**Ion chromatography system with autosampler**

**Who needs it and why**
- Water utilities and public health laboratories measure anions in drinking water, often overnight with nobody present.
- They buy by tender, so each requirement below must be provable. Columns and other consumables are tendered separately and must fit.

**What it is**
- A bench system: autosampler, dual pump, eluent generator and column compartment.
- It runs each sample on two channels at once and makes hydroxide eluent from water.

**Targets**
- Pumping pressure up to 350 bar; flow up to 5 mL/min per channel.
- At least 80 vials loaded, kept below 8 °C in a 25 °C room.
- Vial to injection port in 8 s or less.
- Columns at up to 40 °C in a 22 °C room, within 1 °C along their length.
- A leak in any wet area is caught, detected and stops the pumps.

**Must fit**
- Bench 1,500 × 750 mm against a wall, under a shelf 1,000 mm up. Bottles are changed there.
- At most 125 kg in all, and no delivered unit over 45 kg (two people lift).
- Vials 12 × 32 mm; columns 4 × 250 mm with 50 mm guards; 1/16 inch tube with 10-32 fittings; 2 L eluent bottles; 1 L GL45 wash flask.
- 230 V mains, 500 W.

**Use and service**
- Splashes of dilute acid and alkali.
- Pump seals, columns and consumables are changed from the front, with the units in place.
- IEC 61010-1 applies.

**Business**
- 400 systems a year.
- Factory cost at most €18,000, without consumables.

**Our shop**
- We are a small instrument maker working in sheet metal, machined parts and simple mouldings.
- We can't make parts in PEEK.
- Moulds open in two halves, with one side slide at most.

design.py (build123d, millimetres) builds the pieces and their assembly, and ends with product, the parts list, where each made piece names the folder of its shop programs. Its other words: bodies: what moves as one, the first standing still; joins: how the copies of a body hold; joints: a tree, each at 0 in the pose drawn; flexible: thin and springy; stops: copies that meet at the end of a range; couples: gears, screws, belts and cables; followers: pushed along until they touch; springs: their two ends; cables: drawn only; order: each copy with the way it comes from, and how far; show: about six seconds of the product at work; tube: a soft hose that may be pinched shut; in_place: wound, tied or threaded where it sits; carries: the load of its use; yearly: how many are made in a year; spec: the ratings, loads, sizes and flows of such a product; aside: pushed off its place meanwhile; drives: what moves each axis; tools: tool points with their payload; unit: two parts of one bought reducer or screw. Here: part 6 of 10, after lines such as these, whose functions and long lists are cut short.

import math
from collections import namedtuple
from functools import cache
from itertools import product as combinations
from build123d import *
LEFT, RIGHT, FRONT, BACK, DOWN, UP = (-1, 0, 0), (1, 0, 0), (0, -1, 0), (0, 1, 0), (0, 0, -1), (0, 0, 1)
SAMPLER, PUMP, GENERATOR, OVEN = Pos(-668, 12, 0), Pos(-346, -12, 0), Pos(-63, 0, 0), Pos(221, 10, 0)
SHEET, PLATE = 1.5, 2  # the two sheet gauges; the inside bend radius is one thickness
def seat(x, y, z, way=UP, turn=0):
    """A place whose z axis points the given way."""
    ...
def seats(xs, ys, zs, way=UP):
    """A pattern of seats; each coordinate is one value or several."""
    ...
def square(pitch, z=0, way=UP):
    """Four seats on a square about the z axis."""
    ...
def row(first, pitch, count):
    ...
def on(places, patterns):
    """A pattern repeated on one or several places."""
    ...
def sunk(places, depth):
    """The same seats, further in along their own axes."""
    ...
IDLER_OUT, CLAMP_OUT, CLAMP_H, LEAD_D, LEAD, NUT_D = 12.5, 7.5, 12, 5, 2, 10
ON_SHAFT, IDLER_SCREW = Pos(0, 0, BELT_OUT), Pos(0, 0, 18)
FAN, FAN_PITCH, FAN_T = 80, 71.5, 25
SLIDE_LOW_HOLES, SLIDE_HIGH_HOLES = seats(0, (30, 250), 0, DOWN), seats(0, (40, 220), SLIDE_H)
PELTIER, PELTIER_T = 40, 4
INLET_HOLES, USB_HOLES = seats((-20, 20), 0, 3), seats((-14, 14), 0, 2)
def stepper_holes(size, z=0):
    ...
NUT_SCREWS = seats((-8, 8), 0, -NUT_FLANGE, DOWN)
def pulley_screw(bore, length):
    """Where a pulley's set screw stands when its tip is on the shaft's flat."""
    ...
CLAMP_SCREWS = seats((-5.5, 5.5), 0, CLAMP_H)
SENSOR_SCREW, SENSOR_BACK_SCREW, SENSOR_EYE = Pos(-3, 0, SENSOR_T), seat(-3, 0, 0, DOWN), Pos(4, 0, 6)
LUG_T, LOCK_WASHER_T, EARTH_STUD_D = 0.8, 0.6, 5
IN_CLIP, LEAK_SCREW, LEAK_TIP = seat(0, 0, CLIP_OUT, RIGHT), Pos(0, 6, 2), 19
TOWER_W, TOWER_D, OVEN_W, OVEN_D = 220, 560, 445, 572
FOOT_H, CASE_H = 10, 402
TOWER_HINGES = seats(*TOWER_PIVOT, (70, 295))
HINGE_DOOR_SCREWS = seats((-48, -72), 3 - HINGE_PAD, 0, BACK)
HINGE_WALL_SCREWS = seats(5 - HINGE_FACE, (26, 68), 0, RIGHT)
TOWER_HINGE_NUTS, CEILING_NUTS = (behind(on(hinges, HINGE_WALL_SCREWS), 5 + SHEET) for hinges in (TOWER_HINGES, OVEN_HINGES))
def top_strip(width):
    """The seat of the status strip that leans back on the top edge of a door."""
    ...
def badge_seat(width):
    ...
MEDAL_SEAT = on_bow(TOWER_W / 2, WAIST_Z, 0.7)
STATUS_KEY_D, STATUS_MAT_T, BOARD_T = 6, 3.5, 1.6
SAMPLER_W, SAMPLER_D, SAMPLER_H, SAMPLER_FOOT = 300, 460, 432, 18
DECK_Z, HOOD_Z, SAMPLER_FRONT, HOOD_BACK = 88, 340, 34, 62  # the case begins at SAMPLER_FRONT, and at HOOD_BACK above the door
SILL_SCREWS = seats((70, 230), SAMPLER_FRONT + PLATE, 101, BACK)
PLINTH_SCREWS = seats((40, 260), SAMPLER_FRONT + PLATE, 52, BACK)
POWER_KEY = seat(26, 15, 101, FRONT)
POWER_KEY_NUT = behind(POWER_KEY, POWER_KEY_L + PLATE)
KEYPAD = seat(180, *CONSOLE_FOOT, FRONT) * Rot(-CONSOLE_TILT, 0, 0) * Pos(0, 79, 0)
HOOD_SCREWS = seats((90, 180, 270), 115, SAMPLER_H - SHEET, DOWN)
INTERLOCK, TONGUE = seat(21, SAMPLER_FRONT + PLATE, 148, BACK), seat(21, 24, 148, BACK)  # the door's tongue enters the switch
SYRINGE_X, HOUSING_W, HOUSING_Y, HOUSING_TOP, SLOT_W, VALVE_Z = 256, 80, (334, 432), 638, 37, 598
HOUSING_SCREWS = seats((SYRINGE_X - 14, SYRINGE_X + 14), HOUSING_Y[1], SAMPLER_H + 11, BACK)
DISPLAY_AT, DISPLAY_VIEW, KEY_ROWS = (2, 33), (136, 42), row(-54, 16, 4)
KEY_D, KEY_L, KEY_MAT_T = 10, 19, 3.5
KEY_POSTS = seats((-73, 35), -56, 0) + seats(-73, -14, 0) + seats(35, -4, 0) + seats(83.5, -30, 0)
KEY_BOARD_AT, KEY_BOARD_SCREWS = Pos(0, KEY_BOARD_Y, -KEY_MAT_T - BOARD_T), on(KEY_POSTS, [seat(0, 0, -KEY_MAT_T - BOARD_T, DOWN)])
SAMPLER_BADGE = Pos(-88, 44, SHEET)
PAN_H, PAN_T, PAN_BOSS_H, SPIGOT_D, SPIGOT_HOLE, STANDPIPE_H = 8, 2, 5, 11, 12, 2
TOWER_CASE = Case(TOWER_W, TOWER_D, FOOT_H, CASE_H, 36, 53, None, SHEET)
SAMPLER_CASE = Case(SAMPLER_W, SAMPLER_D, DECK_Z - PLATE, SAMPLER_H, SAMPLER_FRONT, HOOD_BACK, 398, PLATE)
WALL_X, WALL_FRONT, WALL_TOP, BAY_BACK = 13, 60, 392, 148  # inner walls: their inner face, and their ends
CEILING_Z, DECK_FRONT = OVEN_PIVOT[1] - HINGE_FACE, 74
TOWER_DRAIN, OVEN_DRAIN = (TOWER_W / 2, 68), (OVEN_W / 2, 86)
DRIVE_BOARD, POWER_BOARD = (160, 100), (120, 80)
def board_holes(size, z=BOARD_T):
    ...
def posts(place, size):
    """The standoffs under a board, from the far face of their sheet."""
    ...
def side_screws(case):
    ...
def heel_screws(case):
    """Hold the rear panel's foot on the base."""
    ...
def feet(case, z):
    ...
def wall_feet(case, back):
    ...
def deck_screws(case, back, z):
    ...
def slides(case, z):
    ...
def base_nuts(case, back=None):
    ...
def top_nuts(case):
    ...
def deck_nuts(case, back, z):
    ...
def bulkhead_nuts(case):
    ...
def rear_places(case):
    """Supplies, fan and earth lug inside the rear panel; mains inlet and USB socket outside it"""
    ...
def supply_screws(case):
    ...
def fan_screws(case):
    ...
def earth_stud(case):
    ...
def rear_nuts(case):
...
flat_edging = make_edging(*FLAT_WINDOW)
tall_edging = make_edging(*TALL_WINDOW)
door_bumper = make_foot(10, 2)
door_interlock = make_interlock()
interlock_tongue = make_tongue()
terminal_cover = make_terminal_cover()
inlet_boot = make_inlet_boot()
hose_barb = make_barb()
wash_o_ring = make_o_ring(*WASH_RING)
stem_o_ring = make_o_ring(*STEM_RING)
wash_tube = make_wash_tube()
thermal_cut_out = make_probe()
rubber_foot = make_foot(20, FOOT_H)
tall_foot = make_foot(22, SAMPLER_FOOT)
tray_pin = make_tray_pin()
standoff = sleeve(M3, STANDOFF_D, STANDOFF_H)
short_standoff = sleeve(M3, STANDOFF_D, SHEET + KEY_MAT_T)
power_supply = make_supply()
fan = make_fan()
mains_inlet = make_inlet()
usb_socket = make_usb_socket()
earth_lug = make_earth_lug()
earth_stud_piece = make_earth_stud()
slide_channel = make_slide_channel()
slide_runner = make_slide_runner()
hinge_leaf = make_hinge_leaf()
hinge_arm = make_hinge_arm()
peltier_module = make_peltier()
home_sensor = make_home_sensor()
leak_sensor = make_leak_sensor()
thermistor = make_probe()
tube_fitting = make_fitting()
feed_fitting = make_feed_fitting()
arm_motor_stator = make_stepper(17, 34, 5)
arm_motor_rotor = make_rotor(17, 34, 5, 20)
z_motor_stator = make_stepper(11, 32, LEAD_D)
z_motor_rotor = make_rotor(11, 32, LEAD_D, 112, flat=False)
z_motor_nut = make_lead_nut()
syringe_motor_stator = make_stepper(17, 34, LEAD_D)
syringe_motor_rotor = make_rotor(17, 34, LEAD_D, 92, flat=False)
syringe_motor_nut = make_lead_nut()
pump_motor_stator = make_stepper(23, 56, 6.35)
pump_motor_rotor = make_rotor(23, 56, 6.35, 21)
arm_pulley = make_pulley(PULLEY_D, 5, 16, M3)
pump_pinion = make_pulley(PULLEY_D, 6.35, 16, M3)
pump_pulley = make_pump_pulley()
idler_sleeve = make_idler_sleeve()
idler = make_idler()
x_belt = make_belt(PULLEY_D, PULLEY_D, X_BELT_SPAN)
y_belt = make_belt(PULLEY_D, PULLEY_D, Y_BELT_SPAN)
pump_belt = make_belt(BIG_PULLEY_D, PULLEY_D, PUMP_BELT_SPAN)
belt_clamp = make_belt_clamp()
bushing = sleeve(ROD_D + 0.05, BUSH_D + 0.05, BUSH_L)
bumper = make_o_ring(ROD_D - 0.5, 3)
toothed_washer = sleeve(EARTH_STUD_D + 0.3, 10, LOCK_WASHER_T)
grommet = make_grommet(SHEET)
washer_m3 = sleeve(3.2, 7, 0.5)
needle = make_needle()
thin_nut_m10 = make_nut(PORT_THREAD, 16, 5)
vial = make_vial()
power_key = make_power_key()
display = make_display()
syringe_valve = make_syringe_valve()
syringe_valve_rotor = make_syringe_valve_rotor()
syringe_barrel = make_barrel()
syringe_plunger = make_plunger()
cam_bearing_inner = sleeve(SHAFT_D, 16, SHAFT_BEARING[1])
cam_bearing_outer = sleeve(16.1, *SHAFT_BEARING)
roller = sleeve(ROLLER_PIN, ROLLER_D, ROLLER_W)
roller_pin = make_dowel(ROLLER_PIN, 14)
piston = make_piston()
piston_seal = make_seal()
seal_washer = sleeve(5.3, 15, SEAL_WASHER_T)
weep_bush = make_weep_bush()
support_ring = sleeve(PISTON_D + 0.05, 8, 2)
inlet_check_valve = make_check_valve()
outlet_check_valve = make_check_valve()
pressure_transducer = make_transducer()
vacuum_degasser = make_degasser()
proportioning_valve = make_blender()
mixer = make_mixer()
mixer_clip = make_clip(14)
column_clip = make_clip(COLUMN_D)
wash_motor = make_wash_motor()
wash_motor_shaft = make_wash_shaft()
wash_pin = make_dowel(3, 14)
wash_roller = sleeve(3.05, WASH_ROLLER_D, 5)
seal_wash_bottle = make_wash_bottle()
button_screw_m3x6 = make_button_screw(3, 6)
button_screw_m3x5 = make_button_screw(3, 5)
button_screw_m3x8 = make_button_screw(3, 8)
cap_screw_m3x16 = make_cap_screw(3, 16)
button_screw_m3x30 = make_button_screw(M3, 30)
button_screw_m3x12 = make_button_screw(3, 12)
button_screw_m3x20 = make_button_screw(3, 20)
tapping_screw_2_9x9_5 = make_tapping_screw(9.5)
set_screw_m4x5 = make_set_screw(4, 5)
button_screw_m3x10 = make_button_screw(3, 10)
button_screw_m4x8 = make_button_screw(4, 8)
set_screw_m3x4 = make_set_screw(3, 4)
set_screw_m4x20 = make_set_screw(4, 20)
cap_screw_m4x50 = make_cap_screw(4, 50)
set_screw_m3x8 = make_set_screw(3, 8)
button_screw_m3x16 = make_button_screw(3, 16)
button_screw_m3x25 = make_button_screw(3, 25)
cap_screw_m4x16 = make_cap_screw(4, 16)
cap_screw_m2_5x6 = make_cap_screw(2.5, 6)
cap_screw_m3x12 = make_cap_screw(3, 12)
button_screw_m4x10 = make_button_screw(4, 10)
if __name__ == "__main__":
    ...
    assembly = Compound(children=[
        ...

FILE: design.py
        *[p * terminal_cover for p in on(GENERATOR, rear_places(TOWER_CASE).supplies)],  # Terminal cover
        GENERATOR * rear_places(TOWER_CASE).fan * fan,  # Fan-6
        *[p * button_screw_m3x30 for p in on(GENERATOR, fan_screws(TOWER_CASE))],  # Button screw M3x30
        *[p * nut_m3 for p in on(GENERATOR, on(rear_places(TOWER_CASE).fan, square(FAN_PITCH, FAN_T)))],  # Nut M3
        GENERATOR * rear_places(TOWER_CASE).lug * Pos(0, 0, -LOCK_WASHER_T) * toothed_washer,  # Toothed washer-2
        GENERATOR * rear_places(TOWER_CASE).lug * earth_lug,  # Earth lug-2
        GENERATOR * rear_places(TOWER_CASE).lug * Pos(0, 0, LUG_T) * nut_m5,  # Nut M5-2
        GENERATOR * rear_places(TOWER_CASE).inlet * mains_inlet,  # Mains inlet-2
        *[p * button_screw_m3x6 for p in on(GENERATOR, on(rear_places(TOWER_CASE).inlet, INLET_HOLES))],  # Button screw M3x6
        GENERATOR * rear_places(TOWER_CASE).inlet * inlet_boot,  # Inlet boot-2
        GENERATOR * rear_places(TOWER_CASE).usb * usb_socket,  # USB socket-2
        *[p * button_screw_m3x6 for p in on(GENERATOR, on(rear_places(TOWER_CASE).usb, USB_HOLES))],  # Button screw M3x6
        *[p * button_screw_m3x6 for p in on(GENERATOR, heel_screws(TOWER_CASE))],  # Button screw M3x6
        GENERATOR * tower_top,  # Tower top-1
        *[p * clinch_nut for p in on(GENERATOR, top_nuts(TOWER_CASE))],  # Clinch nut
        GENERATOR * tower_side,  # Tower side-1
        GENERATOR * Pos(TOWER_W - SHEET, 0, 0) * tower_side,  # Tower side-2
        *[p * button_screw_m3x6 for p in on(GENERATOR, side_screws(TOWER_CASE))],  # Button screw M3x6
        # Pump tower
        PUMP * tower_base,  # Tower base-2
        *[p * clinch_nut for p in on(PUMP, base_nuts(TOWER_CASE, BAY_BACK))],  # Clinch nut
        *[p * rubber_foot for p in on(PUMP, feet(TOWER_CASE, FOOT_H))],  # Rubber foot
        PUMP * Pos(*TOWER_DRAIN, FOOT_H) * drain_elbow,  # Drain elbow-4
        *[p * slide_channel for p in on(PUMP, slides(TOWER_CASE, FOOT_H + PLATE))],  # Slide channel
        *[p * slide_runner for p in on(PUMP, slides(TOWER_CASE, FOOT_H + PLATE))],  # Slide runner
        *[p * button_screw_m3x6 for p in on(PUMP, on(slides(TOWER_CASE, FOOT_H), SLIDE_LOW_HOLES))],  # Button screw M3x6
        PUMP * left_bay_wall,  # Left bay wall-2
        PUMP * right_bay_wall,  # Right bay wall-2
        *[p * clinch_nut for p in on(PUMP, TOWER_HINGE_NUTS)],  # Clinch nut
        *[p * button_screw_m3x6 for p in on(PUMP, wall_feet(TOWER_CASE, BAY_BACK))],  # Button screw M3x6
        PUMP * sled,  # Sled-2
        *[p * clinch_nut for p in on(PUMP, SLED_NUTS)],  # Clinch nut
        *[p * standoff for p in on(PUMP, posts(SLED_DRIVE, DRIVE_BOARD))],  # Standoff
        *[p * standoff for p in on(PUMP, posts(SLED_POWER, POWER_BOARD))],  # Standoff
        PUMP * SLED_DRIVE * two_axis_drive_board,  # Two-axis drive board-2
        *[p * button_screw_m3x6 for p in on(PUMP, on(SLED_DRIVE, board_holes(DRIVE_BOARD)))],  # Button screw M3x6
        PUMP * SLED_POWER * pump_board,  # Pump board-1
        *[p * button_screw_m3x6 for p in on(PUMP, on(SLED_POWER, board_holes(POWER_BOARD)))],  # Button screw M3x6
        *[p * button_screw_m3x6 for p in on(PUMP, SLED_SCREWS)],  # Button screw M3x6
        PUMP * drip_tray,  # Drip tray-2
        *[p * button_screw_m3x6 for p in on(PUMP, DRIP_SCREWS)],  # Button screw M3x6
        PUMP * drip_pan,  # Drip pan-2
        PUMP * pump_panel,  # Pump panel-1
        *[p * clinch_nut for p in on(PUMP, PUMP_PANEL_NUTS)],  # Clinch nut
        *[p * pump_edging for p in on(PUMP, PANEL_WINDOWS)],  # Pump edging
        PUMP * PULL * sled_pull,  # Sled pull-1
        *[p * button_screw_m3x8 for p in on(PUMP, PULL_SCREWS)],  # Button screw M3x8
        PUMP * DRIVES[0] * pump_housing,  # Pump housing-1
        *[p * crosshead_bush for p in on(PUMP * DRIVES[0], REAR_BUSHES)],  # Crosshead bush
        *[p * crosshead_bush for p in on(PUMP * DRIVES[0], FRONT_BUSHES)],  # Crosshead bush
        PUMP * DRIVES[0] * CAMS[0] * primary_cam,  # Primary cam-1
        PUMP * DRIVES[0] * CAMS[1] * secondary_cam,  # Secondary cam-1
        PUMP * DRIVES[0] * CAM_AXIS * camshaft,  # Camshaft-1
        *[p * set_screw_m4x5 for p in on(PUMP * DRIVES[0], CAM_SCREWS)],  # Set screw M4x5
        *[p * cam_bearing_inner for p in on(PUMP * DRIVES[0], CAM_BEARINGS)],  # Cam bearing inner
        *[p * cam_bearing_outer for p in on(PUMP * DRIVES[0], CAM_BEARINGS)],  # Cam bearing outer
        PUMP * DRIVES[0] * bearing_plate,  # Bearing plate-1
        PUMP * DRIVES[0] * motor_plate,  # Motor plate-1
        *[p * button_screw_m3x10 for p in on(PUMP * DRIVES[0], SIDE_PLATE_SCREWS)],  # Button screw M3x10
        PUMP * DRIVES[0] * INDEX_SENSOR * home_sensor,  # Home sensor-1
        *[p * button_screw_m3x12 for p in on(PUMP * DRIVES[0], [INDEX_SENSOR * SENSOR_SCREW])],  # Button screw M3x12
        PUMP * DRIVES[0] * PUMP_MOTOR * pump_motor_stator,  # Pump motor stator-1
        PUMP * DRIVES[0] * PUMP_MOTOR * pump_motor_rotor,  # Pump motor rotor-1
        *[p * button_screw_m4x8 for p in on(PUMP * DRIVES[0], on(PUMP_MOTOR, stepper_holes(23, SIDE_PLATE_T)))],  # Button screw M4x8
        PUMP * DRIVES[0] * PUMP_PINION * pump_pinion,  # Pump pinion-1
        *[p * set_screw_m3x4 for p in on(PUMP * DRIVES[0], [PUMP_PINION * pulley_screw(6.35, 4)])],  # Set screw M3x4
        PUMP * DRIVES[0] * PUMP_PULLEY * pump_pulley,  # Pump pulley-1
        *[p * set_screw_m4x5 for p in on(PUMP * DRIVES[0], [PUMP_PULLEY * pulley_screw(SHAFT_D, 5)])],  # Set screw M4x5
        PUMP * DRIVES[0] * PUMP_PULLEY * Rot(0, 0, -90) * pump_belt,  # Pump belt-1
        PUMP * DRIVES[0] * CROSSHEADS[0] * crosshead,  # Crosshead-1
        PUMP * DRIVES[0] * CROSSHEADS[0] * ROLLER * roller,  # Roller-1
        PUMP * DRIVES[0] * CROSSHEADS[0] * ROLLER_AXLE * roller_pin,  # Roller pin-1
        PUMP * DRIVES[0] * CROSSHEADS[0] * piston,  # Piston-1
        PUMP * DRIVES[0] * CROSSHEADS[1] * crosshead,  # Crosshead-2
        PUMP * DRIVES[0] * CROSSHEADS[1] * ROLLER * roller,  # Roller-2
        PUMP * DRIVES[0] * CROSSHEADS[1] * ROLLER_AXLE * roller_pin,  # Roller pin-2
        PUMP * DRIVES[0] * CROSSHEADS[1] * piston,  # Piston-2
        *[p * piston_magnet for p in on(PUMP * DRIVES[0], CROSSHEADS)],  # Piston magnet
        *[p * set_screw_m4x20 for p in on(PUMP * DRIVES[0], GUIDE_SCREWS)],  # Set screw M4x20
        *[p * button_screw_m3x8 for p in on(PUMP * DRIVES[0], HOUSING_TIES)],  # Button screw M3x8
        *[p * piston_spring for p in on(PUMP * DRIVES[0], sunk(BORES, CROSSHEAD_Y[0]))],  # Piston spring
        *[p * spring_sleeve for p in on(PUMP * DRIVES[0], BORES)],  # Spring sleeve
        *[p * seal_washer for p in on(PUMP * DRIVES[0], sunk(BORES, SPIGOT_L + SEAL_WASHER_T))],  # Seal washer
        *[p * weep_bush for p in on(PUMP * DRIVES[0], BORES)],  # Weep bush
        PUMP * DRIVES[0] * BORES[0] * wash_housing,  # Wash housing-1
        PUMP * DRIVES[0] * BORES[0] * Pos(0, 0, WASH_SEAL_Z) * piston_seal,  # Piston seal-1
        PUMP * DRIVES[0] * BORES[0] * Pos(0, 0, WASH_L) * support_ring,  # Support ring-1
        PUMP * DRIVES[0] * BORES[0] * Pos(0, 0, WASH_L + 2 - WASH_RING_GROOVE[1] / 2) * wash_o_ring,  # Wash O-ring-1
        *[p * hose_barb for p in on(PUMP * DRIVES[0], on(BORES[0], WASH_PORTS))],  # Hose barb
        PUMP * DRIVES[0] * BORES[0] * primary_head,  # Primary head-1
        PUMP * DRIVES[0] * BORES[0] * Pos(0, 0, WASH_L + 2) * piston_seal,  # Piston seal-2
        PUMP * DRIVES[0] * BORES[0] * CHECK_PORTS[0] * outlet_check_valve,  # Outlet check valve-1
        PUMP * DRIVES[0] * BORES[0] * CHECK_PORTS[1] * inlet_check_valve,  # Inlet check valve-1
        PUMP * DRIVES[0] * BORES[1] * wash_housing,  # Wash housing-2
        PUMP * DRIVES[0] * BORES[1] * Pos(0, 0, WASH_SEAL_Z) * piston_seal,  # Piston seal-3
        PUMP * DRIVES[0] * BORES[1] * Pos(0, 0, WASH_L) * support_ring,  # Support ring-2
        PUMP * DRIVES[0] * BORES[1] * Pos(0, 0, WASH_L + 2 - WASH_RING_GROOVE[1] / 2) * wash_o_ring,  # Wash O-ring-2
        *[p * hose_barb for p in on(PUMP * DRIVES[0], on(BORES[1], WASH_PORTS))],  # Hose barb
        PUMP * DRIVES[0] * BORES[1] * secondary_head,  # Secondary head-1
        PUMP * DRIVES[0] * BORES[1] * Pos(0, 0, WASH_L + 2) * piston_seal,  # Piston seal-4
        PUMP * DRIVES[0] * BORES[1] * PRIME_PORT * priming_knob,  # Priming knob-1
        PUMP * DRIVES[0] * BORES[1] * PRIME_PORT * luer_barb,  # Luer barb-1
        PUMP * DRIVES[0] * BORES[1] * PRIME_PORT * Pos(0, 0, STEM_RING_AT) * stem_o_ring,  # Stem O-ring-1
        *[p * tube_fitting for p in on(PUMP * DRIVES[0], on(BORES[1], HEAD_PORTS))],  # Tube fitting
        PUMP * DRIVES[0] * BORES[1] * TRANSDUCER * pressure_transducer,  # Pressure transducer-1
        *[p * cap_screw_m4x50 for p in on(PUMP * DRIVES[0], on(BORES, HEAD_BOLTS))],  # Cap screw M4x50
        PUMP * DRIVES[1] * pump_housing,  # Pump housing-2
        *[p * crosshead_bush for p in on(PUMP * DRIVES[1], REAR_BUSHES)],  # Crosshead bush
        *[p * crosshead_bush for p in on(PUMP * DRIVES[1], FRONT_BUSHES)],  # Crosshead bush
        PUMP * DRIVES[1] * CAMS[0] * primary_cam,  # Primary cam-2
        PUMP * DRIVES[1] * CAMS[1] * secondary_cam,  # Secondary cam-2
        PUMP * DRIVES[1] * CAM_AXIS * camshaft,  # Camshaft-2
        *[p * set_screw_m4x5 for p in on(PUMP * DRIVES[1], CAM_SCREWS)],  # Set screw M4x5
        *[p * cam_bearing_inner for p in on(PUMP * DRIVES[1], CAM_BEARINGS)],  # Cam bearing inner
        *[p * cam_bearing_outer for p in on(PUMP * DRIVES[1], CAM_BEARINGS)],  # Cam bearing outer
        PUMP * DRIVES[1] * bearing_plate,  # Bearing plate-2
        PUMP * DRIVES[1] * motor_plate,  # Motor plate-2
        *[p * button_screw_m3x10 for p in on(PUMP * DRIVES[1], SIDE_PLATE_SCREWS)],  # Button screw M3x10
        PUMP * DRIVES[1] * INDEX_SENSOR * home_sensor,  # Home sensor-2
        *[p * button_screw_m3x12 for p in on(PUMP * DRIVES[1], [INDEX_SENSOR * SENSOR_SCREW])],  # Button screw M3x12
        PUMP * DRIVES[1] * PUMP_MOTOR * pump_motor_stator,  # Pump motor stator-2
        PUMP * DRIVES[1] * PUMP_MOTOR * pump_motor_rotor,  # Pump motor rotor-2
        *[p * button_screw_m4x8 for p in on(PUMP * DRIVES[1], on(PUMP_MOTOR, stepper_holes(23, SIDE_PLATE_T)))],  # Button screw M4x8
        PUMP * DRIVES[1] * PUMP_PINION * pump_pinion,  # Pump pinion-2
        *[p * set_screw_m3x4 for p in on(PUMP * DRIVES[1], [PUMP_PINION * pulley_screw(6.35, 4)])],  # Set screw M3x4
        PUMP * DRIVES[1] * PUMP_PULLEY * pump_pulley,  # Pump pulley-2
        *[p * set_screw_m4x5 for p in on(PUMP * DRIVES[1], [PUMP_PULLEY * pulley_screw(SHAFT_D, 5)])],  # Set screw M4x5
        PUMP * DRIVES[1] * PUMP_PULLEY * Rot(0, 0, -90) * pump_belt,  # Pump belt-2
        PUMP * DRIVES[1] * CROSSHEADS[0] * crosshead,  # Crosshead-3
        PUMP * DRIVES[1] * CROSSHEADS[0] * ROLLER * roller,  # Roller-3
        PUMP * DRIVES[1] * CROSSHEADS[0] * ROLLER_AXLE * roller_pin,  # Roller pin-3
        PUMP * DRIVES[1] * CROSSHEADS[0] * piston,  # Piston-3
        PUMP * DRIVES[1] * CROSSHEADS[1] * crosshead,  # Crosshead-4
        PUMP * DRIVES[1] * CROSSHEADS[1] * ROLLER * roller,  # Roller-4
        PUMP * DRIVES[1] * CROSSHEADS[1] * ROLLER_AXLE * roller_pin,  # Roller pin-4
        PUMP * DRIVES[1] * CROSSHEADS[1] * piston,  # Piston-4
        *[p * piston_magnet for p in on(PUMP * DRIVES[1], CROSSHEADS)],  # Piston magnet
        *[p * set_screw_m4x20 for p in on(PUMP * DRIVES[1], GUIDE_SCREWS)],  # Set screw M4x20
        *[p * button_screw_m3x8 for p in on(PUMP * DRIVES[1], HOUSING_TIES)],  # Button screw M3x8
        *[p * piston_spring for p in on(PUMP * DRIVES[1], sunk(BORES, CROSSHEAD_Y[0]))],  # Piston spring
        *[p * spring_sleeve for p in on(PUMP * DRIVES[1], BORES)],  # Spring sleeve
        *[p * seal_washer for p in on(PUMP * DRIVES[1], sunk(BORES, SPIGOT_L + SEAL_WASHER_T))],  # Seal washer
        *[p * weep_bush for p in on(PUMP * DRIVES[1], BORES)],  # Weep bush
        PUMP * DRIVES[1] * BORES[0] * wash_housing,  # Wash housing-3
        PUMP * DRIVES[1] * BORES[0] * Pos(0, 0, WASH_SEAL_Z) * piston_seal,  # Piston seal-5
        PUMP * DRIVES[1] * BORES[0] * Pos(0, 0, WASH_L) * support_ring,  # Support ring-3
        PUMP * DRIVES[1] * BORES[0] * Pos(0, 0, WASH_L + 2 - WASH_RING_GROOVE[1] / 2) * wash_o_ring,  # Wash O-ring-3
        *[p * hose_barb for p in on(PUMP * DRIVES[1], on(BORES[0], WASH_PORTS))],  # Hose barb
        PUMP * DRIVES[1] * BORES[0] * primary_head,  # Primary head-2
        PUMP * DRIVES[1] * BORES[0] * Pos(0, 0, WASH_L + 2) * piston_seal,  # Piston seal-6
        PUMP * DRIVES[1] * BORES[0] * CHECK_PORTS[0] * outlet_check_valve,  # Outlet check valve-2
        PUMP * DRIVES[1] * BORES[0] * CHECK_PORTS[1] * inlet_check_valve,  # Inlet check valve-2
        PUMP * DRIVES[1] * BORES[1] * wash_housing,  # Wash housing-4
        PUMP * DRIVES[1] * BORES[1] * Pos(0, 0, WASH_SEAL_Z) * piston_seal,  # Piston seal-7
        PUMP * DRIVES[1] * BORES[1] * Pos(0, 0, WASH_L) * support_ring,  # Support ring-4
        PUMP * DRIVES[1] * BORES[1] * Pos(0, 0, WASH_L + 2 - WASH_RING_GROOVE[1] / 2) * wash_o_ring,  # Wash O-ring-4
        *[p * hose_barb for p in on(PUMP * DRIVES[1], on(BORES[1], WASH_PORTS))],  # Hose barb
        PUMP * DRIVES[1] * BORES[1] * secondary_head,  # Secondary head-2
        PUMP * DRIVES[1] * BORES[1] * Pos(0, 0, WASH_L + 2) * piston_seal,  # Piston seal-8
        PUMP * DRIVES[1] * BORES[1] * PRIME_PORT * priming_knob,  # Priming knob-2
        PUMP * DRIVES[1] * BORES[1] * PRIME_PORT * luer_barb,  # Luer barb-2
        PUMP * DRIVES[1] * BORES[1] * PRIME_PORT * Pos(0, 0, STEM_RING_AT) * stem_o_ring,  # Stem O-ring-2
        *[p * tube_fitting for p in on(PUMP * DRIVES[1], on(BORES[1], HEAD_PORTS))],  # Tube fitting
        PUMP * DRIVES[1] * BORES[1] * TRANSDUCER * pressure_transducer,  # Pressure transducer-2
        *[p * cap_screw_m4x50 for p in on(PUMP * DRIVES[1], on(BORES, HEAD_BOLTS))],  # Cap screw M4x50
        *[p * vacuum_degasser for p in on(PUMP, DEGASSERS)],  # Vacuum degasser
        *[p * button_screw_m3x6 for p in on(PUMP, sunk(on(DEGASSERS, DEGASSER_HOLES), -PLATE))],  # Button screw M3x6
        *[p * port_plug for p in on(PUMP, sunk(on(DEGASSERS, DEGASSER_PORTS[5:]), -8))],  # Port plug
        *[p * proportioning_valve for p in on(PUMP, BLENDERS)],  # Proportioning valve
        *[p * button_screw_m3x6 for p in on(PUMP, sunk(on(BLENDERS, BLENDER_HOLES), -PLATE))],  # Button screw M3x6
        *[p * mixer_clip for p in on(PUMP, MIXER_CLIPS)],  # Mixer clip
        *[p * button_screw_m3x6 for p in on(PUMP, sunk(MIXER_CLIPS, -2))],  # Button screw M3x6
        *[p * mixer for p in on(PUMP, on(MIXER_CLIPS, [IN_CLIP]))],  # Mixer
        *[p * column_clip for p in on(PUMP, LUER_CLIPS)],  # Column clip
        *[p * button_screw_m3x6 for p in on(PUMP, sunk(LUER_CLIPS, -2))],  # Button screw M3x6
        *[p * luer_socket for p in on(PUMP, LUER_SOCKETS)],  # Luer socket

        PUMP * WASH_PUMP * wash_pump_plate,  # Wash pump plate-1
        *[p * clinch_nut for p in on(PUMP * WASH_PUMP, WASH_PLATE_NUTS)],  # Clinch nut
        PUMP * WASH_PUMP * wash_motor,  # Wash motor-1
        PUMP * WASH_PUMP * wash_motor_shaft,  # Wash motor shaft-1
        *[p * button_screw_m3x6 for p in on(PUMP * WASH_PUMP, WASH_MOTOR_SCREWS)],  # Button screw M3x6
        PUMP * WASH_PUMP * wash_rotor,  # Wash rotor-1
        *[p * wash_roller for p in on(PUMP * WASH_PUMP, sunk(WASH_PINS[::3], -2.5))],  # Wash roller
        *[p * wash_roller for p in on(PUMP * WASH_PUMP, sunk(WASH_PINS[1:3], -2.5))],  # Wash roller
        *[p * wash_pin for p in on(PUMP * WASH_PUMP, WASH_PINS)],  # Wash pin
        *[p * set_screw_m3x8 for p in on(PUMP * WASH_PUMP, [WASH_ROTOR_SCREW])],  # Set screw M3x8
        PUMP * WASH_PUMP * wash_tube,  # Wash tube-1
        PUMP * WASH_PUMP * wash_shoe,  # Wash shoe-1
        *[p * button_screw_m3x16 for p in on(PUMP * WASH_PUMP, WASH_SHOE_SCREWS)],  # Button screw M3x16
        *[p * button_screw_m3x6 for p in on(PUMP, on(WASH_PUMP, WASH_PLATE_SCREWS))],  # Button screw M3x6
        PUMP * WASH_RACK * wash_bottle_rack,  # Wash bottle rack-1
        *[p * button_screw_m3x6 for p in on(PUMP, RACK_SCREWS)],  # Button screw M3x6
        PUMP * WASH_BOTTLE * seal_wash_bottle,  # Seal wash bottle-1
        PUMP * LEAK_SENSOR * leak_sensor,  # Leak sensor-3
        *[p * button_screw_m3x6 for p in on(PUMP, [LEAK_SENSOR * LEAK_SCREW])],  # Button screw M3x6
        *[p * button_screw_m3x6 for p in on(PUMP, PANEL_SCREWS)],  # Button screw M3x6
        PUMP * bay_ceiling,  # Bay ceiling-2
        *[p * clinch_nut for p in on(PUMP, deck_nuts(TOWER_CASE, BAY_BACK, CEILING_Z))],  # Clinch nut
        *[p * button_screw_m3x6 for p in on(PUMP, deck_screws(TOWER_CASE, BAY_BACK, CEILING_Z))],  # Button screw M3x6
        PUMP * tower_door,  # Tower door-2
        PUMP * badge_seat(TOWER_W) * badge,  # Badge-3
        PUMP * MEDAL_SEAT * medallion,  # Medallion-2
        PUMP * top_strip(TOWER_W) * tower_overlay,  # Tower overlay-2
        PUMP * top_strip(TOWER_W) * status_key_mat,  # Status key mat-4
        PUMP * top_strip(TOWER_W) * Pos(0, 0, -STATUS_MAT_T - BOARD_T) * status_board,  # Status board-4
        *[p * hinge_leaf for p in on(PUMP, TOWER_HINGES)],  # Hinge leaf
        *[p * hinge_arm for p in on(PUMP, TOWER_HINGES)],  # Hinge arm
        *[p * tapping_screw_2_9x9_5 for p in on(PUMP, on(TOWER_HINGES, HINGE_DOOR_SCREWS))],  # Tapping screw 2.9x9.5
        *[p * button_screw_m3x8 for p in on(PUMP, on(TOWER_HINGES, HINGE_WALL_SCREWS))],  # Button screw M3x8
        PUMP * tower_rear_panel,  # Tower rear panel-2
        *[p * clinch_nut for p in on(PUMP, rear_nuts(TOWER_CASE))],  # Clinch nut
        *[p * earth_stud_piece for p in on(PUMP, earth_stud(TOWER_CASE))],  # Earth stud
        *[p * power_supply for p in on(PUMP, rear_places(TOWER_CASE).supplies)],  # Power supply
        *[p * button_screw_m3x6 for p in on(PUMP, supply_screws(TOWER_CASE))],  # Button screw M3x6
        *[p * terminal_cover for p in on(PUMP, rear_places(TOWER_CASE).supplies)],  # Terminal cover
        PUMP * rear_places(TOWER_CASE).fan * fan,  # Fan-7
        *[p * button_screw_m3x30 for p in on(PUMP, fan_screws(TOWER_CASE))],  # Button screw M3x30
        *[p * nut_m3 for p in on(PUMP, on(rear_places(TOWER_CASE).fan, square(FAN_PITCH, FAN_T)))],  # Nut M3
        PUMP * rear_places(TOWER_CASE).lug * Pos(0, 0, -LOCK_WASHER_T) * toothed_washer,  # Toothed washer-3
        PUMP * rear_places(TOWER_CASE).lug * earth_lug,  # Earth lug-3
        PUMP * rear_places(TOWER_CASE).lug * Pos(0, 0, LUG_T) * nut_m5,  # Nut M5-3
        PUMP * rear_places(TOWER_CASE).inlet * mains_inlet,  # Mains inlet-3
        *[p * button_screw_m3x6 for p in on(PUMP, on(rear_places(TOWER_CASE).inlet, INLET_HOLES))],  # Button screw M3x6
        PUMP * rear_places(TOWER_CASE).inlet * inlet_boot,  # Inlet boot-3
        PUMP * rear_places(TOWER_CASE).usb * usb_socket,  # USB socket-3
        *[p * button_screw_m3x6 for p in on(PUMP, on(rear_places(TOWER_CASE).usb, USB_HOLES))],  # Button screw M3x6
        *[p * button_screw_m3x6 for p in on(PUMP, heel_screws(TOWER_CASE))],  # Button screw M3x6
        PUMP * tower_top,  # Tower top-2
        *[p * clinch_nut for p in on(PUMP, top_nuts(TOWER_CASE))],  # Clinch nut
        PUMP * tower_side,  # Tower side-3
        PUMP * Pos(TOWER_W - SHEET, 0, 0) * tower_side,  # Tower side-4
        *[p * button_screw_m3x6 for p in on(PUMP, side_screws(TOWER_CASE))],  # Button screw M3x6
        # Autosampler
        SAMPLER * sampler_deck,  # Sampler deck-1
        *[p * clinch_nut for p in on(SAMPLER, SAMPLER_DECK_NUTS)],  # Clinch nut
        *[p * flat_edging for p in on(SAMPLER, DECK_WINDOWS)],  # Flat edging
        SAMPLER * INTERLOCK * door_interlock,  # Door interlock-1
        *[p * button_screw_m3x6 for p in on(SAMPLER, INTERLOCK_SCREWS)],  # Button screw M3x6
        SAMPLER * DOOR_BUMPER * door_bumper,  # Door bumper-1
        SAMPLER * sill,  # Sill-1
        *[p * tapping_screw_2_9x9_5 for p in on(SAMPLER, SILL_SCREWS)],  # Tapping screw 2.9x9.5
        SAMPLER * POWER_KEY * power_key,  # Power key-1
        *[p * thin_nut_m10 for p in on(SAMPLER, POWER_KEY_NUT)],  # Thin nut M10
        SAMPLER * COOLER * heat_sink,  # Heat sink-5
        *[p * button_screw_m3x8 for p in on(SAMPLER, sunk(on(COOLER, SINK_MOUNTS), -PLATE))],  # Button screw M3x8
        SAMPLER * COOLER * Pos(0, 0, -PELTIER_T) * peltier_module,  # Peltier module-3
        SAMPLER * COOLER * COLD_SIDE * cold_block,  # Cold block-1
        *[p * cap_screw_m3x16 for p in on(SAMPLER, on(COOLER, SINK_CLEARS))],  # Cap screw M3x16
        SAMPLER * COOLER * Pos(0, 0, SINK_H) * fan,  # Fan-8
        *[p * button_screw_m3x30 for p in on(SAMPLER, on(COOLER, SINK_FAN_SCREWS))],  # Button screw M3x30
        SAMPLER * deck_drip_pan,  # Deck drip pan-1
        SAMPLER * Pos(0, 0, DECK_Z + PAN_T) * collar_pad,  # Collar pad-1
        *[p * bed_pad for p in on(SAMPLER, seats(0, 0, row(BED_Z - 2 * BED_PAD_T, BED_PAD_T, 2)))],  # Bed pad
        SAMPLER * tray_bed,  # Tray bed-1
        *[p * clinch_nut for p in on(SAMPLER, BED_NUTS)],  # Clinch nut
        *[p * tray_pin for p in on(SAMPLER, TRAY_PINS)],  # Tray pin
        SAMPLER * BED_THERMISTOR * thermistor,  # Thermistor-3
        SAMPLER * BED_CUT_OUT * thermal_cut_out,  # Thermal cut-out-3
        *[p * button_screw_m3x6 for p in on(SAMPLER, sunk([BED_THERMISTOR, BED_CUT_OUT], -2))],  # Button screw M3x6
        *[p * button_screw_m3x8 for p in on(SAMPLER, BED_SCREWS)],  # Button screw M3x8
        SAMPLER * port_stand,  # Port stand-1
        *[p * clinch_nut for p in on(SAMPLER, STAND_NUT)],  # Clinch nut
        SAMPLER * SAMPLER_LEAK_SENSOR * leak_sensor,  # Leak sensor-4
        *[p * button_screw_m3x6 for p in on(SAMPLER, [SAMPLER_LEAK_SENSOR * LEAK_SCREW])],  # Button screw M3x6
        SAMPLER * INJECTION_PORT * injection_port,  # Injection port-1
        SAMPLER * FLUSH_PORT * flush_port,  # Flush port-1
        *[p * thin_nut_m10 for p in on(SAMPLER, sunk([INJECTION_PORT, FLUSH_PORT], PLATE + 5))],  # Thin nut M10
        *[p * tube_fitting for p in on(SAMPLER, on([INJECTION_PORT, FLUSH_PORT], [PORT_OUTLET]))],  # Tube fitting
        *[p * button_screw_m3x6 for p in on(SAMPLER, STAND_SCREWS)],  # Button screw M3x6
        SAMPLER * vial_tray,  # Vial tray-1
        SAMPLER * tray_grid,  # Tray grid-1
        *[p * tray_jacket for p in on(SAMPLER, JACKETS)],  # Tray jacket
        SAMPLER * tray_pad,  # Tray pad-1
        *[p * tray_spacer for p in on(SAMPLER, sunk(TRAY_SCREWS, SHEET + TRAY_FOAM_T))],  # Tray spacer
        *[p * button_screw_m3x10 for p in on(SAMPLER, TRAY_SCREWS)],  # Button screw M3x10
        *[p * vial for p in on(SAMPLER, VIALS)],  # Vial
        SAMPLER * sampler_bulkhead,  # Sampler bulkhead-1
        *[p * clinch_nut for p in on(SAMPLER, bulkhead_nuts(SAMPLER_CASE) + GANTRY_NUTS)],  # Clinch nut
        *[p * clinch_nut for p in on(SAMPLER, BULKHEAD_FOOT_NUTS)],  # Clinch nut
        *[p * button_screw_m3x6 for p in on(SAMPLER, BULKHEAD_FOOT_SCREWS)],  # Button screw M3x6
        *[p * flat_edging for p in on(SAMPLER, FLAT_WINDOWS)],  # Flat edging
        *[p * tall_edging for p in on(SAMPLER, TALL_WINDOWS)],  # Tall edging
        *[p * standoff for p in on(SAMPLER, posts(SAMPLER_DRIVE, DRIVE_BOARD))],  # Standoff
        *[p * standoff for p in on(SAMPLER, posts(SAMPLER_POWER, POWER_BOARD))],  # Standoff
        SAMPLER * SAMPLER_DRIVE * five_axis_drive_board,  # Five-axis drive board-1
        *[p * button_screw_m3x6 for p in on(SAMPLER, on(SAMPLER_DRIVE, board_holes(DRIVE_BOARD)))],  # Button screw M3x6
        SAMPLER * SAMPLER_POWER * sampler_board,  # Sampler board-1
        *[p * button_screw_m3x6 for p in on(SAMPLER, on(SAMPLER_POWER, board_holes(POWER_BOARD)))],  # Button screw M3x6
        SAMPLER * gantry_frame,  # Gantry frame-1
        *[p * clinch_nut for p in on(SAMPLER, X_SENSOR_NUT)],  # Clinch nut
        *[p * button_screw_m3x6 for p in on(SAMPLER, GANTRY_SCREWS)],  # Button screw M3x6
        SAMPLER * X_MOTOR * arm_motor_stator,  # Arm motor stator-1
        SAMPLER * X_MOTOR * arm_motor_rotor,  # Arm motor rotor-1
        *[p * button_screw_m3x6 for p in on(SAMPLER, on(X_MOTOR, stepper_holes(17, PLATE)))],  # Button screw M3x6
        SAMPLER * X_MOTOR * ON_SHAFT * arm_pulley,  # Arm pulley-1
        *[p * set_screw_m3x4 for p in on(SAMPLER, [X_MOTOR * ON_SHAFT * pulley_screw(5, 4)])],  # Set screw M3x4
        SAMPLER * X_IDLER * idler_sleeve,  # Idler sleeve-1
        SAMPLER * X_IDLER * idler,  # Idler-1
        *[p * button_screw_m3x25 for p in on(SAMPLER, [X_IDLER * IDLER_SCREW])],  # Button screw M3x25
        *[p * lock_nut_m3 for p in on(SAMPLER, X_IDLER_NUT)],  # Lock nut M3
        SAMPLER * X_SENSOR * home_sensor,  # Home sensor-3
        *[p * button_screw_m3x8 for p in on(SAMPLER, [X_SENSOR * SENSOR_SCREW])],  # Button screw M3x8
        ARM * x_carriage,  # X carriage-1
        *[p * bushing for p in on(ARM, X_BUSHINGS)],  # Bushing
        ARM * X_CLAMP * belt_clamp,  # Belt clamp-1
        *[p * button_screw_m3x20 for p in on(ARM, on(X_CLAMP, CLAMP_SCREWS))],  # Button screw M3x20
        ARM * Y_SENSOR * home_sensor,  # Home sensor-4
        *[p * button_screw_m3x10 for p in on(ARM, [Y_SENSOR * SENSOR_SCREW])],  # Button screw M3x10
        *[p * y_rod for p in on(ARM, seats(0, Y_ROD_Y[1], Y_ROD_Z, FRONT))],  # Y rod
        *[p * cap_screw_m4x16 for p in on(ARM, Y_ROD_SCREWS[2:])],  # Cap screw M4x16
        ARM * seat(0, X_BLOCK_Y[0] - 1.5, Y_ROD_Z[0], FRONT) * bumper,  # Bumper-1
        HEAD * y_carriage,  # Y carriage-1
        *[p * bushing for p in on(HEAD, Y_BUSHINGS)],  # Bushing
        HEAD * Y_CLAMP * belt_clamp,  # Belt clamp-2
        *[p * button_screw_m3x20 for p in on(HEAD, on(Y_CLAMP, CLAMP_SCREWS))],  # Button screw M3x20
        HEAD * Y_FLAG * home_flag,  # Home flag-1
        *[p * button_screw_m3x8 for p in on(HEAD, [Y_FLAG * FLAG_SCREW])],  # Button screw M3x8
        HEAD * z_frame,  # Z frame-1
        *[p * clinch_nut for p in on(HEAD, Z_SENSOR_NUT)],  # Clinch nut
        HEAD * Z_SENSOR * home_sensor,  # Home sensor-5
        *[p * button_screw_m3x8 for p in on(HEAD, [Z_SENSOR * SENSOR_BACK_SCREW])],  # Button screw M3x8
        *[p * button_screw_m3x8 for p in on(HEAD, Z_FRAME_SCREWS)],  # Button screw M3x8
        HEAD * z_slide,  # Z slide-1
        HEAD * Z_NUT * z_motor_nut,  # Z motor nut-1
        *[p * button_screw_m3x10 for p in on(HEAD, on(Z_NUT, NUT_SCREWS))],  # Button screw M3x10
        HEAD * Pos(*Z_ROD, Z_FRAME_Z[0] + PLATE) * slide_rod,  # Slide rod-1
        *[p * button_screw_m3x8 for p in on(HEAD, Z_ROD_SCREWS)],  # Button screw M3x8
        HEAD * Z_MOTOR * z_motor_stator,  # Z motor stator-1
        HEAD * Z_MOTOR * z_motor_rotor,  # Z motor rotor-1
        *[p * cap_screw_m2_5x6 for p in on(HEAD, on(Z_MOTOR, stepper_holes(11, PLATE)))],  # Cap screw M2.5x6
        HEAD * stripper_foot,  # Stripper foot-1
        HEAD * Pos(*NEEDLE_AT, FOOT_Z[0]) * needle_guard,  # Needle guard-1
        HEAD * Pos(*FOOT_ROD, FOOT_Z[1]) * slide_rod,  # Slide rod-2
        *[p * cap_screw_m3x12 for p in on(HEAD, [seat(*FOOT_ROD, FOOT_Z[0] + 4, DOWN)])],  # Cap screw M3x12
        HEAD * Pos(*FOOT_ROD, FOOT_Z[1]) * foot_spring,  # Foot spring-1
        HEAD * Pos(*FOOT_ROD, Z_SLIDE_Z[1]) * washer_m3,  # Washer M3-1
        *[p * button_screw_m3x6 for p in on(HEAD, [Pos(*FOOT_ROD, Z_SLIDE_Z[1] + 0.5)])],  # Button screw M3x6
        HEAD * Pos(*NEEDLE_AT, Z_SLIDE_Z[1]) * needle,  # Needle-1
        ARM * seat(0, ARM_END_Y[1] + 1.5, Y_ROD_Z[0], FRONT) * bumper,  # Bumper-2
        ARM * arm_end,  # Arm end-1
        *[p * cap_screw_m4x16 for p in on(ARM, Y_ROD_SCREWS[:2])],  # Cap screw M4x16
        ARM * Y_IDLER * idler_sleeve,  # Idler sleeve-2
        ARM * Y_IDLER * idler,  # Idler-2
        *[p * button_screw_m3x25 for p in on(ARM, [Y_IDLER * IDLER_SCREW])],  # Button screw M3x25
        ARM * y_motor_bracket,  # Y motor bracket-1
        ARM * Y_MOTOR * arm_motor_stator,  # Arm motor stator-2
        ARM * Y_MOTOR * arm_motor_rotor,  # Arm motor rotor-2
        *[p * button_screw_m3x6 for p in on(ARM, on(Y_MOTOR, stepper_holes(17, PLATE)))],  # Button screw M3x6
        ARM * Y_MOTOR * ON_SHAFT * arm_pulley,  # Arm pulley-2
        *[p * set_screw_m3x4 for p in on(ARM, [Y_MOTOR * ON_SHAFT * pulley_screw(5, 4)])],  # Set screw M3x4
        *[p * button_screw_m3x8 for p in on(ARM, Y_BRACKET_SCREWS)],  # Button screw M3x8
        ARM * Y_IDLER * Pos(0, 0, IDLER_OUT) * Rot(0, 0, 90) * y_belt,  # Y belt-1
        *[p * x_rod for p in on(SAMPLER, seats(GANTRY_X[0] + PLATE, X_ROD_Y, X_ROD_Z, RIGHT))],  # X rod
        SAMPLER * seat(GANTRY_X[0] + PLATE + 1.5, X_ROD_Y, X_ROD_Z[0], LEFT) * bumper,  # Bumper-3
        *[p * button_screw_m4x10 for p in on(SAMPLER, X_ROD_SCREWS)],  # Button screw M4x10
        SAMPLER * X_IDLER * Pos(0, 0, IDLER_OUT) * x_belt,  # X belt-1
        SAMPLER * sampler_rear_panel,  # Sampler rear panel-1
        *[p * clinch_nut for p in on(SAMPLER, rear_nuts(SAMPLER_CASE))],  # Clinch nut
        *[p * earth_stud_piece for p in on(SAMPLER, earth_stud(SAMPLER_CASE))],  # Earth stud
        *[p * power_supply for p in on(SAMPLER, rear_places(SAMPLER_CASE).supplies)],  # Power supply
        *[p * button_screw_m3x6 for p in on(SAMPLER, supply_screws(SAMPLER_CASE))],  # Button screw M3x6
        *[p * terminal_cover for p in on(SAMPLER, rear_places(SAMPLER_CASE).supplies)],  # Terminal cover
        SAMPLER * rear_places(SAMPLER_CASE).fan * fan,  # Fan-9
        *[p * button_screw_m3x30 for p in on(SAMPLER, fan_screws(SAMPLER_CASE))],  # Button screw M3x30
        *[p * nut_m3 for p in on(SAMPLER, on(rear_places(SAMPLER_CASE).fan, square(FAN_PITCH, FAN_T)))],  # Nut M3
        SAMPLER * rear_places(SAMPLER_CASE).lug * Pos(0, 0, -LOCK_WASHER_T) * toothed_washer,  # Toothed washer-4
        SAMPLER * rear_places(SAMPLER_CASE).lug * earth_lug,  # Earth lug-4
        SAMPLER * rear_places(SAMPLER_CASE).lug * Pos(0, 0, LUG_T) * nut_m5,  # Nut M5-4
        SAMPLER * rear_places(SAMPLER_CASE).inlet * mains_inlet,  # Mains inlet-4
        *[p * button_screw_m3x6 for p in on(SAMPLER, on(rear_places(SAMPLER_CASE).inlet, INLET_HOLES))],  # Button screw M3x6
        SAMPLER * rear_places(SAMPLER_CASE).inlet * inlet_boot,  # Inlet boot-4
        SAMPLER * rear_places(SAMPLER_CASE).usb * usb_socket,  # USB socket-4
        *[p * button_screw_m3x6 for p in on(SAMPLER, on(rear_places(SAMPLER_CASE).usb, USB_HOLES))],  # Button screw M3x6
        *[p * button_screw_m3x6 for p in on(SAMPLER, heel_screws(SAMPLER_CASE))],  # Button screw M3x6
        SAMPLER * plinth,  # Plinth-1
        *[p * clinch_nut for p in on(SAMPLER, PLINTH_NUTS)],  # Clinch nut
        *[p * tall_foot for p in on(SAMPLER, feet(SAMPLER_CASE, SAMPLER_FOOT))],  # Tall foot
        SAMPLER * plinth_front,  # Plinth front-1
        *[p * tapping_screw_2_9x9_5 for p in on(SAMPLER, PLINTH_SCREWS)],  # Tapping screw 2.9x9.5
        *[p * button_screw_m3x6 for p in on(SAMPLER, PLINTH_TIES)],  # Button screw M3x6
        *[p * clinch_nut for p in on(SAMPLER, chain_nuts(X_CHAIN_FIXED, PLATE))],  # Clinch nut
        SAMPLER * X_CHAIN_FIXED * x_chain_end,  # X chain end-1
        *[p * button_screw_m3x6 for p in on(SAMPLER * X_CHAIN_FIXED, CHAIN_END_SCREWS)],  # Button screw M3x6
        ARM * x_chain_bracket,  # X chain bracket-1
        *[p * clinch_nut for p in on(ARM, chain_nuts(X_CHAIN_MOVING))],  # Clinch nut
        ARM * X_CHAIN_MOVING * x_chain_end,  # X chain end-2
        *[p * button_screw_m3x5 for p in on(ARM * X_CHAIN_MOVING, CHAIN_END_SCREWS)],  # Button screw M3x5
        *[p * button_screw_m3x6 for p in on(ARM, X_BRACKET_SCREWS)],  # Button screw M3x6
        ARM * chain_trough,  # Chain trough-1
        *[p * clinch_nut for p in on(ARM, chain_nuts(Y_CHAIN_FIXED))],  # Clinch nut
        *[p * button_screw_m3x6 for p in on(ARM, TROUGH_SCREWS)],  # Button screw M3x6
        ARM * Y_CHAIN_FIXED * y_chain_end,  # Y chain end-1
        *[p * button_screw_m3x5 for p in on(ARM * Y_CHAIN_FIXED, CHAIN_END_SCREWS)],  # Button screw M3x5
        HEAD * y_chain_bracket,  # Y chain bracket-1
        *[p * clinch_nut for p in on(HEAD, chain_nuts(Y_CHAIN_MOVING))],  # Clinch nut
        *[p * button_screw_m3x6 for p in on(HEAD, Y_CHAIN_BRACKET_SCREWS)],  # Button screw M3x6
        HEAD * Y_CHAIN_MOVING * y_chain_end,  # Y chain end-2
        *[p * button_screw_m3x5 for p in on(HEAD * Y_CHAIN_MOVING, CHAIN_END_SCREWS)],  # Button screw M3x5
        SAMPLER * sampler_top,  # Sampler top-1
        *[p * clinch_nut for p in on(SAMPLER, top_nuts(SAMPLER_CASE))],  # Clinch nut
        *[p * grommet for p in on(SAMPLER, TUBE_HOLES)],  # Grommet
        SAMPLER * syringe_pan,  # Syringe pan-1
        SAMPLER * LEAD_COLLAR_AT * lead_collar,  # Lead collar-1
        SAMPLER * syringe_frame,  # Syringe frame-1
        *[p * clinch_nut for p in on(SAMPLER, SYRINGE_FRAME_NUTS)],  # Clinch nut
        SAMPLER * SYRINGE_SENSOR * home_sensor,  # Home sensor-6
        *[p * button_screw_m3x8 for p in on(SAMPLER, [SYRINGE_SENSOR * SENSOR_SCREW])],  # Button screw M3x8
        SAMPLER * syringe_carriage,  # Syringe carriage-1
        SAMPLER * SYRINGE_NUT * syringe_motor_nut,  # Syringe motor nut-1
        *[p * button_screw_m3x10 for p in on(SAMPLER, on(SYRINGE_NUT, NUT_SCREWS))],  # Button screw M3x10
        SAMPLER * SYRINGE_FLAG * home_flag,  # Home flag-2
        *[p * button_screw_m3x8 for p in on(SAMPLER, [SYRINGE_FLAG * FLAG_SCREW])],  # Button screw M3x8
        SAMPLER * Pos(SYRINGE_X, SYRINGE_ROD_Y, SAMPLER_H + PLATE) * syringe_rod,  # Syringe rod-1
        SAMPLER * syringe_shelf,  # Syringe shelf-1
        *[p * clinch_nut for p in on(SAMPLER, SYRINGE_SHELF_NUTS)],  # Clinch nut
        SAMPLER * SYRINGE_MOTOR * syringe_motor_stator,  # Syringe motor stator-1
        SAMPLER * SYRINGE_MOTOR * syringe_motor_rotor,  # Syringe motor rotor-1
        *[p * button_screw_m3x6 for p in on(SAMPLER, on(SYRINGE_MOTOR, stepper_holes(17, PLATE)))],  # Button screw M3x6
        *[p * button_screw_m3x6 for p in on(SAMPLER, SHELF_SCREWS)],  # Button screw M3x6
        *[p * button_screw_m3x8 for p in on(SAMPLER, SYRINGE_ROD_SCREWS)],  # Button screw M3x8

        SAMPLER * SYRINGE_VALVE * syringe_valve,  # Syringe valve-1
        SAMPLER * SYRINGE_VALVE * syringe_valve_rotor,  # Syringe valve rotor-1
        *[p * button_screw_m3x6 for p in on(SAMPLER, sunk(on(SYRINGE_VALVE, VALVE_HOLES), -PLATE))],  # Button screw M3x6
        SAMPLER * BARREL * syringe_barrel,  # Syringe barrel-1
        SAMPLER * BARREL * syringe_plunger,  # Syringe plunger-1
        *[p * button_screw_m3x6 for p in on(SAMPLER, SYRINGE_FOOT_SCREWS)],  # Button screw M3x6
        SAMPLER * syringe_housing,  # Syringe housing-1
        *[p * button_screw_m3x8 for p in on(SAMPLER, HOUSING_SCREWS)],  # Button screw M3x8
        SAMPLER * SYRINGE_VALVE * VALVE_PORTS[1] * tube_fitting,  # Tube fitting-11
        *[p * feed_fitting for p in on(SAMPLER, on(SYRINGE_VALVE, VALVE_PORTS[::2]))],  # Feed fitting
        SAMPLER * hood,  # Hood-1
        SAMPLER * KEYPAD * keypad_panel,  # Keypad panel-1
        *[p * short_standoff for p in on(SAMPLER * KEYPAD, sunk(KEY_POSTS, KEY_MAT_T))],  # Short standoff
        SAMPLER * KEYPAD * SAMPLER_BADGE * sampler_badge,  # Sampler badge-1
        SAMPLER * KEYPAD * Pos(*DISPLAY_AT, 0) * display,  # Display-1
        SAMPLER * KEYPAD * key_mat,  # Key mat-1
        SAMPLER * KEYPAD * KEY_BOARD_AT * key_board,  # Key board-1
        *[p * button_screw_m3x6 for p in on(SAMPLER * KEYPAD, KEY_BOARD_SCREWS)],  # Button screw M3x6
        *[p * tapping_screw_2_9x9_5 for p in on(SAMPLER, HOOD_SCREWS)],  # Tapping screw 2.9x9.5
        SAMPLER * WELL * bottle_well,  # Bottle well-1
        SAMPLER * sampler_left_side,  # Sampler left side-1
        SAMPLER * sampler_right_side,  # Sampler right side-1
        *[p * button_screw_m3x6 for p in on(SAMPLER, side_screws(SAMPLER_CASE))],  # Button screw M3x6
        SAMPLER * sampler_door,  # Sampler door-1
        SAMPLER * window_pane,  # Window pane-1
        SAMPLER * TONGUE * interlock_tongue,  # Interlock tongue-1
